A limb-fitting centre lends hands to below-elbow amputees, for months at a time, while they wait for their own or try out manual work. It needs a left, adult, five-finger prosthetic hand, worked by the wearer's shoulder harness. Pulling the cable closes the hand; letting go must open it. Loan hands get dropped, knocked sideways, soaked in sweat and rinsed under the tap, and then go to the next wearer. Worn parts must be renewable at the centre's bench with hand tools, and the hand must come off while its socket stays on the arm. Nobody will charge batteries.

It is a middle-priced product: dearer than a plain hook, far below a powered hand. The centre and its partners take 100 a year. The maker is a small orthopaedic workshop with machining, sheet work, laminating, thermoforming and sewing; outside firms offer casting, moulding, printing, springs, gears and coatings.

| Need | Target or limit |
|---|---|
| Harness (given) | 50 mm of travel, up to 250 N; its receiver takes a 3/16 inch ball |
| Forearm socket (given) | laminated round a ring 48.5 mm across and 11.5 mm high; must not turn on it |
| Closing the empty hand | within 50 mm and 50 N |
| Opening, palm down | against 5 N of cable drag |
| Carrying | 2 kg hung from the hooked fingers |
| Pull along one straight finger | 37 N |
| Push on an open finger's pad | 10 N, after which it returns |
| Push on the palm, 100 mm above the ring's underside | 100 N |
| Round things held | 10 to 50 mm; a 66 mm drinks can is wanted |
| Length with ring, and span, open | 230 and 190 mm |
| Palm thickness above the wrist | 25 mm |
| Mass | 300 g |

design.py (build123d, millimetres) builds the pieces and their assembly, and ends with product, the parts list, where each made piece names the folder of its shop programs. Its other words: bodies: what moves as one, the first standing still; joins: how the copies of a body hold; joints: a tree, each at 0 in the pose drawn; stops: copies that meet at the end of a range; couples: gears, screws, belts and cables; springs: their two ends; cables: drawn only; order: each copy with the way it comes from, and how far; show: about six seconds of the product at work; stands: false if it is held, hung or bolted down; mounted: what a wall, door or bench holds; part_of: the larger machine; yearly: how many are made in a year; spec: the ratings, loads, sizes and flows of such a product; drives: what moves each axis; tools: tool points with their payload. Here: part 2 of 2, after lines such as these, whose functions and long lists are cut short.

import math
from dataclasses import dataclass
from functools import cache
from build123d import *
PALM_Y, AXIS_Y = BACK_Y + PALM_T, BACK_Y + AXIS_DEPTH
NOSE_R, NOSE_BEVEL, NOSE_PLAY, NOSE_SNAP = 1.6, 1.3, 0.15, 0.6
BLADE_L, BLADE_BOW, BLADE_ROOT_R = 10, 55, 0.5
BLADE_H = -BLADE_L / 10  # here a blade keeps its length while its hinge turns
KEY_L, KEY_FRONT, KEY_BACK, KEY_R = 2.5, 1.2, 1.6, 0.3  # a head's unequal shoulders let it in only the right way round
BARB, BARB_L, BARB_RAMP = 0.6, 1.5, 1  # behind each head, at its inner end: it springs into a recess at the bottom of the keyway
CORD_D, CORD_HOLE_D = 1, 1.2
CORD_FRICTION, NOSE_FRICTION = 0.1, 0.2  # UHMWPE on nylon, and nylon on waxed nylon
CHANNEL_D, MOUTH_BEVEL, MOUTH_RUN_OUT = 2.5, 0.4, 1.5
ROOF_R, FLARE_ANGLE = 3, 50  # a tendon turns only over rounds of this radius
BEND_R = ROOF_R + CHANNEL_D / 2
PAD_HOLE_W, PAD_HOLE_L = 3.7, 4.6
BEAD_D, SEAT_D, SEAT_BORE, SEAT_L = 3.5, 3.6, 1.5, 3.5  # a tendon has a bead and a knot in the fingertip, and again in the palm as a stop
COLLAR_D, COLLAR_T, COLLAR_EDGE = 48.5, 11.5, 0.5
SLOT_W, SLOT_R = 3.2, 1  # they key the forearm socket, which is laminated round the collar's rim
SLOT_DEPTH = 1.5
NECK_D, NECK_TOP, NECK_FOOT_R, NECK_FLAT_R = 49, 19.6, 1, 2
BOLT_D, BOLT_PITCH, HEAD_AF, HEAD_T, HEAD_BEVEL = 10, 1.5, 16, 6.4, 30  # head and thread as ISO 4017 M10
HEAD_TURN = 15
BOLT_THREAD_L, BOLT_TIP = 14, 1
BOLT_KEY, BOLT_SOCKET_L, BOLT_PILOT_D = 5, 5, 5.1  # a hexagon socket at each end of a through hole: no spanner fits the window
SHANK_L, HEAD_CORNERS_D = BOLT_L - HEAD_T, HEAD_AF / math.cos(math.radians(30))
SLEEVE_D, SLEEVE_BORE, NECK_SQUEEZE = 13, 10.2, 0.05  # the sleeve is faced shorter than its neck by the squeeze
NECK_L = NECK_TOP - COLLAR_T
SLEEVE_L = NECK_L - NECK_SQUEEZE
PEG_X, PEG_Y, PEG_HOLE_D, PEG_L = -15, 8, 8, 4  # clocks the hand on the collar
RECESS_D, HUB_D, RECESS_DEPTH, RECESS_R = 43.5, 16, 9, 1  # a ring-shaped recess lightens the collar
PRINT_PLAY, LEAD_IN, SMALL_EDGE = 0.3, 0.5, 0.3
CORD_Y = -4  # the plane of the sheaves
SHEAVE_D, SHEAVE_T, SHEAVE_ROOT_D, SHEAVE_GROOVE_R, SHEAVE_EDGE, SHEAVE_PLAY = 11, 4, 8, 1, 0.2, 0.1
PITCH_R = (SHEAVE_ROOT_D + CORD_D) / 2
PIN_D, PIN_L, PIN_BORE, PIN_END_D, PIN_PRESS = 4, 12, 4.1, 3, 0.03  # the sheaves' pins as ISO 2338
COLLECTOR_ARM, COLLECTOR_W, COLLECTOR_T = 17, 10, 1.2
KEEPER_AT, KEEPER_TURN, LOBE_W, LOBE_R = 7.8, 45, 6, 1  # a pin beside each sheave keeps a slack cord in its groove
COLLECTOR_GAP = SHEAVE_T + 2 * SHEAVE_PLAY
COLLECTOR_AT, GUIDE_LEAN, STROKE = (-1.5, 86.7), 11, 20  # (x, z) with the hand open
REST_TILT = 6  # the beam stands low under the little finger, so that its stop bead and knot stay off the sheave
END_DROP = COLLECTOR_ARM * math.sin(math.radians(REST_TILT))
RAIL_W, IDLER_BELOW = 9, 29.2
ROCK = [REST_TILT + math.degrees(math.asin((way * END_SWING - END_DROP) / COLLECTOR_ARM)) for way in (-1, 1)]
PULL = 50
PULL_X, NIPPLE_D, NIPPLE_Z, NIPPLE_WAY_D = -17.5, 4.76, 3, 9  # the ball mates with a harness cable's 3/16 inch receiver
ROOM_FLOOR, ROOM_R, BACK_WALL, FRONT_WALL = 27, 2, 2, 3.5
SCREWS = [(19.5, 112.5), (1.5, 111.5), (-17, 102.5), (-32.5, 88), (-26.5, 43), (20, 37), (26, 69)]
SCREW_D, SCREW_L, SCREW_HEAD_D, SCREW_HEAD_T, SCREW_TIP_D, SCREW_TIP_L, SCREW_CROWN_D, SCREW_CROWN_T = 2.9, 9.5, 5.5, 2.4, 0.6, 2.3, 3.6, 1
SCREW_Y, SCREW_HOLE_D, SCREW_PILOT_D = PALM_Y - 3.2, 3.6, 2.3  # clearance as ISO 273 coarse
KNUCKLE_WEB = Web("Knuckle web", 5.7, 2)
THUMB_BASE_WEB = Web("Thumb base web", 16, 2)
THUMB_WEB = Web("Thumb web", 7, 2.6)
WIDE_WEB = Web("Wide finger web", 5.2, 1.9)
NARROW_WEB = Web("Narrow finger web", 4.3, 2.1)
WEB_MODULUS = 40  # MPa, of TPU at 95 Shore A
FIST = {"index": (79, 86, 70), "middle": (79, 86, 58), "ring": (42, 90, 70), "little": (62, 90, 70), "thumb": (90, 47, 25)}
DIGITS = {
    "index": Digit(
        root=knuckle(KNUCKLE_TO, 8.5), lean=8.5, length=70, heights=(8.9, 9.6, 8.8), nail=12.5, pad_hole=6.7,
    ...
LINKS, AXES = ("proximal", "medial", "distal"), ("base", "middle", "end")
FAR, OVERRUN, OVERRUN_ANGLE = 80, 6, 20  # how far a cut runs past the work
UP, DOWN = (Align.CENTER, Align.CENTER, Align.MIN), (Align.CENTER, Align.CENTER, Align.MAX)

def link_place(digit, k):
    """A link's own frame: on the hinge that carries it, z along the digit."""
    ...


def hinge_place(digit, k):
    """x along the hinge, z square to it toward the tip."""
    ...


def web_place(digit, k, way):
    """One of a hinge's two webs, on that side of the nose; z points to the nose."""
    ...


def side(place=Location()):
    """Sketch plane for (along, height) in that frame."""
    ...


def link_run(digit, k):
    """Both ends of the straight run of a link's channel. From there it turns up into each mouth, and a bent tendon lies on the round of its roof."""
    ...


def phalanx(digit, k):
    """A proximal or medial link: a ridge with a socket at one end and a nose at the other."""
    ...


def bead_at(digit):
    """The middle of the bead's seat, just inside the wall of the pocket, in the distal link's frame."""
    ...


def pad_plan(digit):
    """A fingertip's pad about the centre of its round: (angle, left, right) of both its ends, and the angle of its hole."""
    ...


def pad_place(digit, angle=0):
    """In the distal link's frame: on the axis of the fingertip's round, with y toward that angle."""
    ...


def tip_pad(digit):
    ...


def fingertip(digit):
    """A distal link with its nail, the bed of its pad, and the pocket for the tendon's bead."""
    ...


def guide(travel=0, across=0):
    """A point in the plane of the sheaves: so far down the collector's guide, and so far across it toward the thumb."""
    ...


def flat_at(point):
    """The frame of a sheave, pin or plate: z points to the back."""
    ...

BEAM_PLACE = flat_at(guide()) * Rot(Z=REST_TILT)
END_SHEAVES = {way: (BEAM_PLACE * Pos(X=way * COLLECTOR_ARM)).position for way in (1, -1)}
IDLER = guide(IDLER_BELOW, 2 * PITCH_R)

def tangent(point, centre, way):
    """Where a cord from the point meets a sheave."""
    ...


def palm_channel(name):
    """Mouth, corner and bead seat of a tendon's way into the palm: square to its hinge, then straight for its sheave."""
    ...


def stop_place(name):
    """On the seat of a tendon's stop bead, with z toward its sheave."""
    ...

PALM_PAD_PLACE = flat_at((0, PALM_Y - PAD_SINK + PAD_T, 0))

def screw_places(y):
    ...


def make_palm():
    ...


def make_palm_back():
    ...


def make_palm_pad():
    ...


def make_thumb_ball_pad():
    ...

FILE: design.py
def make_palm_screw():
    with BuildPart() as screw:
        with BuildSketch(Plane.XZ):
            Polygon((0, -SCREW_L), (SCREW_TIP_D / 2, -SCREW_L), (SCREW_D / 2, SCREW_TIP_L - SCREW_L), (SCREW_D / 2, 0), (SCREW_HEAD_D / 2, 0),
                    (SCREW_HEAD_D / 2, SCREW_HEAD_T - SCREW_CROWN_T), (SCREW_CROWN_D / 2, SCREW_HEAD_T), (0, SCREW_HEAD_T), align=None)
        revolve(axis=Axis.Z)
    return screw.part


def make_index_proximal():
    return phalanx(DIGITS["index"], 0)


def make_index_medial():
    return phalanx(DIGITS["index"], 1)


def make_index_distal():
    return fingertip(DIGITS["index"])


def make_middle_proximal():
    return phalanx(DIGITS["middle"], 0)


def make_middle_medial():
    return phalanx(DIGITS["middle"], 1)


def make_middle_distal():
    return fingertip(DIGITS["middle"])


def make_ring_proximal():
    return phalanx(DIGITS["ring"], 0)


def make_ring_medial():
    return phalanx(DIGITS["ring"], 1)


def make_ring_distal():
    return fingertip(DIGITS["ring"])


def make_little_proximal():
    return phalanx(DIGITS["little"], 0)


def make_little_medial():
    return phalanx(DIGITS["little"], 1)


def make_little_distal():
    return fingertip(DIGITS["little"])


def make_thumb_proximal():
    return phalanx(DIGITS["thumb"], 0)


def make_thumb_medial():
    return phalanx(DIGITS["thumb"], 1)


def make_thumb_distal():
    return fingertip(DIGITS["thumb"])


def make_index_pad():
    return tip_pad(DIGITS["index"])


def make_middle_pad():
    return tip_pad(DIGITS["middle"])


def make_ring_pad():
    return tip_pad(DIGITS["ring"])


def make_little_pad():
    return tip_pad(DIGITS["little"])


def make_thumb_pad():
    return tip_pad(DIGITS["thumb"])


BOW_R = BLADE_L / math.radians(BLADE_BOW)
BOW_CENTRE = Pos(Y=-BOW_R * math.cos(math.radians(BLADE_BOW / 2)))


def web_heads():
    return [BOW_CENTRE * Rot(Z=-way * BLADE_BOW / 2) * Pos(way * KEY_L / 2, BOW_R) for way in (1, -1)]


def flexure(web):
    """A bowed blade along x, with a head at each end. Each head has a barb, whose ramp leads it in toward +z."""
    with BuildPart() as strip:
        with BuildSketch() as outline:
            with Locations(BOW_CENTRE):
                Circle(BOW_R + web.t / 2)
                Circle(BOW_R - web.t / 2, mode=Mode.SUBTRACT)
            Rectangle(BLADE_L + KEY_L, BLADE_L, mode=Mode.INTERSECT)
            with Locations(*(head * Pos(Y=(KEY_FRONT - KEY_BACK) / 2) for head in web_heads())):
                RectangleRounded(KEY_L, KEY_FRONT + web.t + KEY_BACK, KEY_R)
            fillet(outline.vertices().filter_by(lambda v: abs(abs((Vector(v) - BOW_CENTRE.position).length - BOW_R) - web.t / 2) < 0.001), BLADE_ROOT_R)
        extrude(amount=web.width / 2, both=True)
        for head in web_heads():
            with BuildSketch(side(head * Pos(0, -web.t / 2 - KEY_BACK, web.width / 2))):
                Polygon((0, 0), (-BARB_L, 0), (-BARB_L, -BARB), (-BARB_RAMP, -BARB), align=None)
            extrude(amount=KEY_L / 2 - KEY_R, both=True)
    return strip.part


def make_knuckle_web():
    return flexure(KNUCKLE_WEB)


def make_thumb_base_web():
    return flexure(THUMB_BASE_WEB)


def make_thumb_web():
    return flexure(THUMB_WEB)


def make_wide_finger_web():
    return flexure(WIDE_WEB)


def make_narrow_finger_web():
    return flexure(NARROW_WEB)


def make_wrist_collar():
    with BuildPart() as collar:
        Cylinder(COLLAR_D / 2, COLLAR_T, align=UP)
        with PolarLocations(COLLAR_D / 2, 2, start_angle=90):
            Box(2 * SLOT_DEPTH, SLOT_W, FAR, mode=Mode.SUBTRACT)
        fillet(collar.edges().filter_by(Axis.Z).filter_by(lambda e: abs(e.center().Y) > COLLAR_D / 2 - SLOT_DEPTH / 2), SLOT_R)
        with BuildSketch(Plane.XZ):
            with Locations((COLLAR_D / 2, 0), (COLLAR_D / 2, COLLAR_T)):
                RegularPolygon(COLLAR_EDGE, 4)
        revolve(axis=Axis.Z, mode=Mode.SUBTRACT)
        Hole(BOLT_D / 2)
        chamfer(collar.edges(Select.LAST).filter_by(GeomType.CIRCLE), LEAD_IN)
        with BuildSketch(Plane.XZ) as recess:
            with Locations((HUB_D / 2, 0)):
                Rectangle((RECESS_D - HUB_D) / 2, RECESS_DEPTH, align=Align.MIN)
            fillet(recess.vertices().group_by(Axis.Y)[-1], RECESS_R)
        revolve(axis=Axis.Z, mode=Mode.SUBTRACT)
        with Locations((PULL_X, CORD_Y)):
            Hole(NIPPLE_WAY_D / 2)
        with Locations((PEG_X, PEG_Y)):
            Hole(PEG_HOLE_D / 2)
    return collar.part


def make_wrist_bolt():
    """Tightened to 8 N m on medium threadlocker: from below on the bench, through the window with a stub key on the arm."""
    with BuildPart() as bolt:
        with BuildSketch():
            RegularPolygon(HEAD_AF / 2, 6, major_radius=False)
        extrude(amount=HEAD_T)
        with BuildSketch(Plane.XZ):
            Polygon((HEAD_AF / 2, HEAD_T), (HEAD_AF, HEAD_T - HEAD_AF / 2 * math.tan(math.radians(HEAD_BEVEL))), (HEAD_AF, HEAD_T), align=None)
        revolve(axis=Axis.Z, mode=Mode.SUBTRACT)
        Cylinder(BOLT_D / 2, SHANK_L, align=DOWN)
        chamfer(bolt.edges().sort_by(Axis.Z)[0], BOLT_TIP)
        Hole(BOLT_PILOT_D / 2)
        with BuildSketch(Plane.XY.offset(-SHANK_L), Plane.XY.offset(HEAD_T - BOLT_SOCKET_L)):
            RegularPolygon(BOLT_KEY / 2, 6, major_radius=False)
        extrude(amount=BOLT_SOCKET_L, mode=Mode.SUBTRACT)
    return bolt.part


def make_neck_sleeve():
    """Stops the bolt's head once the nylon is squeezed, and takes the rest of the preload."""
    with BuildPart() as sleeve:
        Cylinder(SLEEVE_D / 2, SLEEVE_L, align=UP)
        Hole(SLEEVE_BORE / 2)
        chamfer(sleeve.edges().filter_by(GeomType.CIRCLE), SMALL_EDGE)
    return sleeve.part


def keepers():
    """(sheave, keeper) in the collector's plane: each keeper stands where its cord wraps the sheave."""
    turns = {-COLLECTOR_ARM: 180 - KEEPER_TURN, 0: 0, COLLECTOR_ARM: 180 + KEEPER_TURN}
    return [(Vector(x, 0), Vector(x, 0) + Vector(0, KEEPER_AT).rotate(Axis.Z, turn)) for x, turn in turns.items()]


def collector_holes():
    """(centre, diameter): the guide pin runs in the first, and the other pins are pressed in."""
    return [(Vector(), PIN_BORE), *((Vector(way * COLLECTOR_ARM, 0), PIN_D - PIN_PRESS) for way in (1, -1)), *((keeper, PIN_END_D) for _, keeper in keepers())]


def make_tendon_collector():
    """One of the beam's two plates. It rocks on the guide pin, and the pins of the end sheaves and the keepers are pressed into it."""
    with BuildPart() as plate:
        with BuildSketch() as outline:
            SlotCenterToCenter(2 * COLLECTOR_ARM, COLLECTOR_W)
            for sheave, keeper in keepers():
                SlotCenterPoint((sheave + keeper) / 2, keeper, LOBE_W)
            fillet(outline.vertices().filter_by(lambda v: any(LOBE_W / 2 + LOBE_R / 2 < (Vector(v) - keeper).length < COLLECTOR_W / 2 for _, keeper in keepers())), LOBE_R)
        extrude(amount=COLLECTOR_T / 2, both=True)
        for centre, d in collector_holes():
            with Locations(centre):
                Hole(d / 2)
    return plate.part


def make_sheave_pin():
    """The keeper beside a sheave. Its shoulders set the gap between the plates."""
    with BuildPart() as pin:
        Cylinder((PIN_END_D + PIN_PRESS) / 2, COLLECTOR_GAP + 2 * COLLECTOR_T)
        chamfer(pin.edges().filter_by(GeomType.CIRCLE), SMALL_EDGE)
        Cylinder(PIN_D / 2, COLLECTOR_GAP)
    return pin.part


def make_sheave():
    """Runs greased on its pin."""
    with BuildPart() as sheave:
        Cylinder(SHEAVE_D / 2, SHEAVE_T)
        chamfer(sheave.edges().filter_by(GeomType.CIRCLE), SHEAVE_EDGE)
        Hole(PIN_BORE / 2)
        with BuildSketch(Plane.XZ):
            with Locations((SHEAVE_ROOT_D / 2 + SHEAVE_D / 4, 0)):
                SlotOverall(SHEAVE_D / 2, 2 * SHEAVE_GROOVE_R)
        revolve(axis=Axis.Z, mode=Mode.SUBTRACT)
    return sheave.part


def make_dowel_pin():
    with BuildPart() as pin:
        Cylinder(PIN_D / 2, PIN_L, align=UP)
        chamfer(pin.edges().filter_by(GeomType.CIRCLE), PIN_D / 10)
    return pin.part


def ball(d, bore):
    with BuildPart() as drilled:
        Sphere(d / 2)
        Hole(bore / 2)
    return drilled.part


def make_tendon_bead():
    return ball(BEAD_D, CORD_HOLE_D)


def make_cable_nipple():
    return ball(NIPPLE_D, CORD_HOLE_D)


def web_places(web):
    return [web_place(digit, k, way) for digit in DIGITS.values() for k in range(3) if digit.hinges[k].web is web for way in (-1, 1)]


def on_tip(name):
    return link_place(DIGITS[name], 2) * pad_place(DIGITS[name])


if __name__ == "__main__":
    assembly = Compound(children=[
        Location() * make_wrist_collar(),  # Wrist collar-1
        Location() * make_palm(),  # Palm-1
        Location() * make_palm_back(),  # Palm back-1
        *[place * Rot(X=180) * make_palm_screw() for place in screw_places(SCREW_Y)],  # Palm screw
        PALM_PAD_PLACE * make_palm_pad(),  # Palm pad-1
        PALM_PAD_PLACE * make_thumb_ball_pad(),  # Thumb ball pad-1
        Location((0, 0, COLLAR_T)) * make_neck_sleeve(),  # Neck sleeve-1
        Location((0, 0, NECK_TOP), (0, 0, HEAD_TURN)) * make_wrist_bolt(),  # Wrist bolt-1
        *[BEAM_PLACE * Pos(Z=way * (COLLECTOR_GAP + COLLECTOR_T) / 2) * make_tendon_collector() for way in (-1, 1)],  # Tendon collector
        *[BEAM_PLACE * Pos(centre) * make_sheave_pin() for _, centre in keepers()],  # Sheave pin
        *[flat_at(centre) * Pos(Z=-PIN_L / 2) * make_dowel_pin() for centre in (guide(), IDLER, *END_SHEAVES.values())],  # Dowel pin
        *[flat_at(centre) * make_sheave() for centre in (*END_SHEAVES.values(), guide(), IDLER)],  # Sheave
        Location((PULL_X, CORD_Y, NIPPLE_Z)) * make_cable_nipple(),  # Cable nipple-1
        link_place(DIGITS["index"], 0) * make_index_proximal(),  # Index proximal-1
        link_place(DIGITS["index"], 1) * make_index_medial(),  # Index medial-1
        link_place(DIGITS["index"], 2) * make_index_distal(),  # Index distal-1
        link_place(DIGITS["middle"], 0) * make_middle_proximal(),  # Middle proximal-1
        link_place(DIGITS["middle"], 1) * make_middle_medial(),  # Middle medial-1
        link_place(DIGITS["middle"], 2) * make_middle_distal(),  # Middle distal-1
        link_place(DIGITS["ring"], 0) * make_ring_proximal(),  # Ring proximal-1
        link_place(DIGITS["ring"], 1) * make_ring_medial(),  # Ring medial-1
        link_place(DIGITS["ring"], 2) * make_ring_distal(),  # Ring distal-1
        link_place(DIGITS["little"], 0) * make_little_proximal(),  # Little proximal-1
        link_place(DIGITS["little"], 1) * make_little_medial(),  # Little medial-1
        link_place(DIGITS["little"], 2) * make_little_distal(),  # Little distal-1
        link_place(DIGITS["thumb"], 0) * make_thumb_proximal(),  # Thumb proximal-1
        link_place(DIGITS["thumb"], 1) * make_thumb_medial(),  # Thumb medial-1
        link_place(DIGITS["thumb"], 2) * make_thumb_distal(),  # Thumb distal-1
        on_tip("index") * make_index_pad(),  # Index pad-1
        on_tip("middle") * make_middle_pad(),  # Middle pad-1
        on_tip("ring") * make_ring_pad(),  # Ring pad-1
        on_tip("little") * make_little_pad(),  # Little pad-1
        on_tip("thumb") * make_thumb_pad(),  # Thumb pad-1
        *[place * make_knuckle_web() for place in web_places(KNUCKLE_WEB)],  # Knuckle web
        *[place * make_thumb_base_web() for place in web_places(THUMB_BASE_WEB)],  # Thumb base web
        *[place * make_thumb_web() for place in web_places(THUMB_WEB)],  # Thumb web
        *[place * make_wide_finger_web() for place in web_places(WIDE_WEB)],  # Wide finger web
        *[place * make_narrow_finger_web() for place in web_places(NARROW_WEB)],  # Narrow finger web
        *[link_place(digit, 2) * Pos(bead_at(digit)) * Pos(Z=(BEAD_D - SEAT_D) / 2) * make_tendon_bead() for digit in DIGITS.values()],  # Tendon bead
        *[stop_place(name) * Pos(Z=(BEAD_D - SEAT_D) / 2) * make_tendon_bead() for name in DIGITS],  # Tendon bead
    ])


def xyz(vector):
    return [round(v, 4) for v in vector]


def made(name, material, finish):
    return {name: {"folder": name.lower().replace(" ", "_"), "material": material, "finish": finish}}


def tendon(name):
    """(body, point, heading) along a tendon, from its channel in the palm to the knot behind its bead."""
    digit, (start, corner, end) = DIGITS[name], palm_channel(name)
    way = [("palm", end + (end - corner).normalized() * BEAD_D / 2, corner - end), ("palm", (corner + end) / 2, corner - end), ("palm", (corner + start) / 2, start - corner)]
    for k, link in enumerate(LINKS):
        frame, (first, last) = Plane(link_place(digit, k)), link_run(digit, k)
        if k == 2:
            last = bead_at(digit) + Vector(0, 0, BEAD_D / 2 + CORD_D)
        taut = Vector(0, (CHANNEL_D - CORD_D) / 2, 0)
        points = (first + taut, last + taut) if k < 2 else (first + taut / 2, bead_at(digit), last)
        way += [(f"{name} {link}", frame.from_local_coords(point), frame.z_dir) for point in points]
    return way


def backward(way):
    return [(body, point, -heading) for body, point, heading in way[::-1]]


def round_sheave(body, centre, before, after, way):
    """A cord's way from one point round a sheave toward the next."""
    first, last = tangent(before, centre, way) - centre, tangent(after, centre, -way) - centre
    wrap = (way * math.degrees(math.atan2(last.X, last.Z) - math.atan2(first.X, first.Z))) % 360
    spokes = [first.rotate(Axis.Y, way * wrap * i / 3) for i in range(4)]
    return [(body, centre + spoke, spoke.rotate(Axis.Y, way * 90)) for spoke in spokes]


def cord(way):
    return {"d": CORD_D, "finish": "light grey plastic", "through": [[body, xyz(point), xyz(heading.normalized())] for body, point, heading in way]}


def finger_cord(first, second, sheave):
    """Closes two fingers, and shares its pull between them."""
    ways = tendon(first), tendon(second)
    return cord(backward(ways[0]) + round_sheave("collector", sheave, ways[0][0][1], ways[1][0][1], 1) + ways[1])


def pull_cord():
    up, neck, thumb = Vector(0, 0, 1), Vector(PULL_X, CORD_Y, ROOM_FLOOR - ROOF_R), tendon("thumb")
    way = [("nipple", Vector(PULL_X, CORD_Y, NIPPLE_Z - NIPPLE_D / 2), up), ("palm", Vector(PULL_X, CORD_Y, COLLAR_T + ROOF_R), up), ("palm", neck, up)]
    way += round_sheave("guide pin", guide(), neck, guide(IDLER_BELOW, PITCH_R), 1)
    return cord(way + round_sheave("palm", IDLER, guide(0, PITCH_R), thumb[0][1], -1) + thumb)


def half_notch(hinge, angle):
    return math.radians(180 - sum(hinge.slopes) - angle) / 2


def lever(hinge, angle):
    """A taut tendon's distance from the axis: it is tangent to the roof rounds of both mouths."""
    return (hinge.mouth + BEND_R) * math.cos(half_notch(hinge, angle)) - ROOF_R - CORD_D / 2


def taken(hinge, angle):
    """The length of tendon that bending a hinge takes."""
    return 2 * (hinge.mouth + BEND_R) * (math.sin(half_notch(hinge, 0)) - math.sin(half_notch(hinge, angle))) - (ROOF_R + CORD_D / 2) * math.radians(angle)


def bent(digit, tension):
    """The angles at which a free digit's webs balance its tendon. Friction takes a share in each nose and at each bend; that in the sheaves is left out."""
    angles = []
    for hinge in digit.hinges:
        rate = 2 * WEB_MODULUS * hinge.web.width * hinge.web.t**3 / (12 * BLADE_L)
        held = (a for a in range(hinge.travel) if rate * math.radians(a + BLADE_BOW) >= tension * (lever(hinge, a) - NOSE_FRICTION * NOSE_R))
        angles.append(next(held, hinge.travel))
        tension *= math.exp(-CORD_FRICTION * math.radians(angles[-1]))
    return angles


def pose(force):
    """The empty hand under that pull, in N: the thumb takes all of it, and each finger half."""
    angles = {name: list(map(min, bent(digit, force if name == "thumb" else force / 2), FIST[name])) for name, digit in DIGITS.items()}
    drawn = {name: sum(map(taken, DIGITS[name].hinges, angles[name])) for name in DIGITS}
    right, left = (drawn["index"] + drawn["middle"]) / 2, (drawn["ring"] + drawn["little"]) / 2
    move = {"balance": REST_TILT + math.degrees(math.asin(((right - left) / 2 - END_DROP) / COLLECTOR_ARM)), "pull": right + left + drawn["thumb"]}
    return {f"{name} {axis}": angle for name in DIGITS for axis, angle in zip(AXES, angles[name])} | {joint: round(value, 1) for joint, value in move.items()}


def copies(name, count):
    return [f"{name}-{number}" for number in range(1, count + 1)]


def sheave_joint(name, on, centre):
    return {"name": name, "type": "hinge", "on": on, "moves": name, "at": xyz(centre), "axis": [0, 1, 0]}


GREY, FROM_BACK, FROM_PALM = "#77797b plastic", [0, -1, 0], [0, 1, 0]
plates, pins = copies("Tendon collector", 2), copies("Sheave pin", len(keepers())) + ["Dowel pin-3", "Dowel pin-4"]
pieces = made("Palm", "PA12", GREY) | made("Palm back", "PA12", GREY)
bodies = {"palm": ["Wrist collar-1", "Palm-1"], "guide pin": ["Dowel pin-1"], "collector": plates + pins, "nipple": ["Cable nipple-1"],
          "right sheave": ["Sheave-1"], "left sheave": ["Sheave-2"], "middle sheave": ["Sheave-3"], "idler": ["Sheave-4"]}
joins = [[pin, plate, "press"] for pin in pins for plate in plates]
joints, stops, springs, digit_steps, counts = [], [], [], [], {}
for pad in ("Palm pad", "Thumb ball pad"):  # self-adhesive, 60 Shore A; the screws are reached by peeling them off
    pieces |= made(pad, "rubber NBR", GREY)
    joins.append([f"{pad}-1", "Palm-1", "glue"])
for number, (name, digit) in enumerate(DIGITS.items(), 1):
    carrier, before, steps = "palm", "Palm-1", []
    for k, hinge in enumerate(digit.hinges):
        body, joint, frame = f"{name} {LINKS[k]}", f"{name} {AXES[k]}", Plane(hinge_place(digit, k))
        counts[hinge.web] = counts.get(hinge.web, 0) + 2
        link, webs = f"{body.capitalize()}-1", copies(hinge.web.name, counts[hinge.web])[-2:]
        pieces |= made(body.capitalize(), "PA12", GREY) | made(hinge.web.name, "TPU", GREY)
        bodies[carrier] += webs
        bodies[body] = [link]
        joins += [[web, held, "snap"] for web in webs for held in (before, link)]
        # Both webs bend, and both are the hinge's opening springs; their skin is strained by 9 to 12 % when it is open and 24 to 31 % when it is shut
        joints.append({"name": joint, "type": "hinge", "on": carrier, "moves": body, "at": xyz((web_place(digit, k, -1) * Pos(Y=-BLADE_H)).position), "axis": xyz(-frame.x_dir),
                       "range": [0, hinge.travel], "flexes": webs[0]})
        for web, way in zip(webs, (-1, 1)):
            heads = [xyz((web_place(digit, k, way) * Pos(X=end * way * (BLADE_L + KEY_L) / 2)).position) for end in (-1, 1)]
            springs.append({"copy": web, "from": [carrier, heads[0]], "to": [body, heads[1]]})
        stops.append({"joint": joint, "at": 0, "between": [link, before if k else "Palm back-1"]})
        steps.append({"put": [link], "from": xyz(frame.z_dir), "travel": 10})
        steps += [{"put": [web], "from": xyz(frame.x_dir * way), "travel": FAR / 2} for web, way in zip(webs, (-1, 1))]
        carrier, before = body, link
    pad, bead = f"{name.capitalize()} pad", f"Tendon bead-{number}"
    pieces |= made(pad, "rubber NBR", GREY)
    bodies[carrier] += [f"{pad}-1", bead]
    joins.append([f"{pad}-1", before, "glue"])
    steps.append({"put": [f"{pad}-1"], "from": xyz(Plane(on_tip(name) * Rot(X=pad_plan(digit)[1] - 90)).z_dir), "travel": 10})
    steps.append({"put": [bead], "path": [xyz(frame.z_dir * (PAD_HOLE_L / 2 - SMALL_EDGE)), [0, 15, 0]]})
    # A digit is laid into the open palm: its base webs hook in, and stretch until its socket snaps over the nose
    digit_steps.append({"put": [f"Tendon bead-{len(DIGITS) + number}"], "path": [xyz(Plane(stop_place(name)).z_dir * BEAD_D), [0, -20, 0]]})
    digit_steps += [{"group": name, "steps": steps}, {"put": [f"@{name}"], "path": [xyz(Plane(hinge_place(digit, 0)).z_dir * NOSE_SNAP), [0, -30, 0]]}]
joints += [
    {"name": "collector", "type": "slide", "on": "palm", "moves": "guide pin", "at": xyz(guide()), "axis": xyz(guide(1) - guide()), "range": [0, STROKE]},
    {"name": "balance", "type": "hinge", "on": "guide pin", "moves": "collector", "at": xyz(guide()), "axis": [0, 1, 0], "range": ROCK, "after": {"pull": PULL / 2}, "holds_by": "load"},
    sheave_joint("right sheave", "collector", END_SHEAVES[1]), sheave_joint("left sheave", "collector", END_SHEAVES[-1]),
    sheave_joint("middle sheave", "guide pin", guide()), sheave_joint("idler", "palm", IDLER),
    {"name": "pull", "type": "cord", "on": "palm", "moves": "nipple", "at": [PULL_X, CORD_Y, COLLAR_T + ROOF_R], "axis": [0, 0, -1], "range": [0, PULL]},
]
stops += [{"joint": "collector", "at": end, "between": ["Dowel pin-1", "Palm-1"]} for end in (0, STROKE)]

stops += [{"joint": "balance", "at": end, "between": [pin, "Palm-1"]} for end, pin in zip(ROCK, ("Dowel pin-4", "Dowel pin-3"))]

product = {
    "name": "Five-finger flexure hand",
    "yearly": 100,
    "pieces": {
        **pieces,
        "Palm screw": {"bought": f"TAPPING {SCREW_D}x{SCREW_L}", "material": "stainless steel 304", "finish": "stainless steel"},
        "Wrist collar": {"folder": "wrist_collar", "material": "aluminium 6061-T6", "finish": "#85878a aluminium",
                         "threads": [{"male": False, "d": BOLT_D, "pitch": BOLT_PITCH, "from": [0, 0, COLLAR_T], "to": [0, 0, 0]}]},
        "Wrist bolt": {"folder": "wrist_bolt", "material": "stainless steel 303", "finish": "stainless steel",
                       "threads": [{"male": True, "d": BOLT_D, "pitch": BOLT_PITCH, "from": [0, 0, BOLT_THREAD_L - SHANK_L], "to": [0, 0, -SHANK_L]}]},
        **made("Neck sleeve", "stainless steel 303", "stainless steel"),
        **made("Tendon collector", "stainless steel 304", "stainless steel"),
        **made("Sheave pin", "stainless steel 303", "stainless steel"),
        **made("Sheave", "phosphor bronze", "bronze"),
        "Dowel pin": {"bought": f"ISO2338 {PIN_D}x{PIN_L}", "material": "stainless steel 304", "finish": "stainless steel"},
        "Tendon bead": {"bought": "drilled ball 3.5 mm, hole 1.2 mm, with a stopper knot behind it", "material": "stainless steel 304", "finish": "stainless steel"},
        "Cable nipple": {"bought": "drilled ball terminal 3/16 inch, hole 1.2 mm, with a stopper knot behind it", "material": "stainless steel 304", "finish": "stainless steel"},
    },
    "bodies": bodies,
    # The wearer's harness pulls the nipple, and the webs open the hand again: it has no actuator, and a grip lasts as long as the pull.
    "drives": [],
    "tools": [{"on": "Palm-1", "at": [5, PALM_Y + 20, 100], "payload_kg": 2}],
    "joins": joins,
    "joints": joints,
    "stops": stops,
    "couples": [{"follows": "collector", "drive": "pull", "ratio": STROKE / PULL, "cable": True}],
    "springs": springs,
    # There is no supply, board or sensor. The three cords are UHMWPE braid that breaks at 1500 N, or 600 N at a knot; the thumb's
    # carries 250 N at most, and a finger's half of that. A tendon is knotted taut between its two beads, and can be knotted anew at the
    # fingertip
    "cables": [finger_cord("index", "middle", END_SHEAVES[1]), finger_cord("ring", "little", END_SHEAVES[-1]), pull_cord()],
    "order": [
        {"put": ["Palm-1"]},
        {"put": ["Dowel pin-2"], "from": FROM_BACK, "travel": 20},
        {"put": ["Sheave-4"], "from": FROM_BACK, "travel": 20},
        {"group": "collector", "steps": [{"put": plates[:1]}, *({"put": put, "from": FROM_BACK, "travel": 20} for put in (pins, ["Dowel pin-1"], copies("Sheave", 3), plates[1:]))]},
        {"put": ["@collector"], "from": FROM_BACK, "travel": 20},
        *digit_steps,  # the cords are threaded next, while the palm is open
        {"put": ["Palm back-1"], "from": FROM_BACK, "travel": 30},
        {"put": copies("Palm screw", len(SCREWS)), "from": FROM_PALM, "travel": 20},
        {"put": ["Palm pad-1", "Thumb ball pad-1"], "from": FROM_PALM, "travel": 10},
        {"put": ["Neck sleeve-1"], "from": [0, 0, -1], "travel": NECK_L + PEG_L},
        {"put": ["Cable nipple-1"], "from": [0, 0, -1], "travel": 10},
        {"put": ["Wrist collar-1"], "from": [0, 0, -1], "travel": COLLAR_T + 1},
        {"put": ["Wrist bolt-1"], "path": [[0, 0, SHANK_L + PRINT_PLAY], [0, 40, 0]]},
    ],
    "show": [{"move": pose(force), "seconds": 0.75} for force in (33, 37, 46, 37, 33, 0)],
    "stands": False,
    "mounted": ["Wrist collar-1"],
    "part_of": "arm prosthesis",
    "spec": {"grams": 250, "size": [171, 49, 207],
             "loads": [{"joint": "pull", "newtons": 250}, {"on": "Middle distal-1", "newtons": 37, "way": [0, 0, 1]},
                       {"on": "Middle distal-1", "newtons": 10, "way": [0, -1, 0]}, {"on": "Palm-1", "newtons": 100, "way": [0, -1, 0], "at": [5, PALM_Y, 100]}]},
}
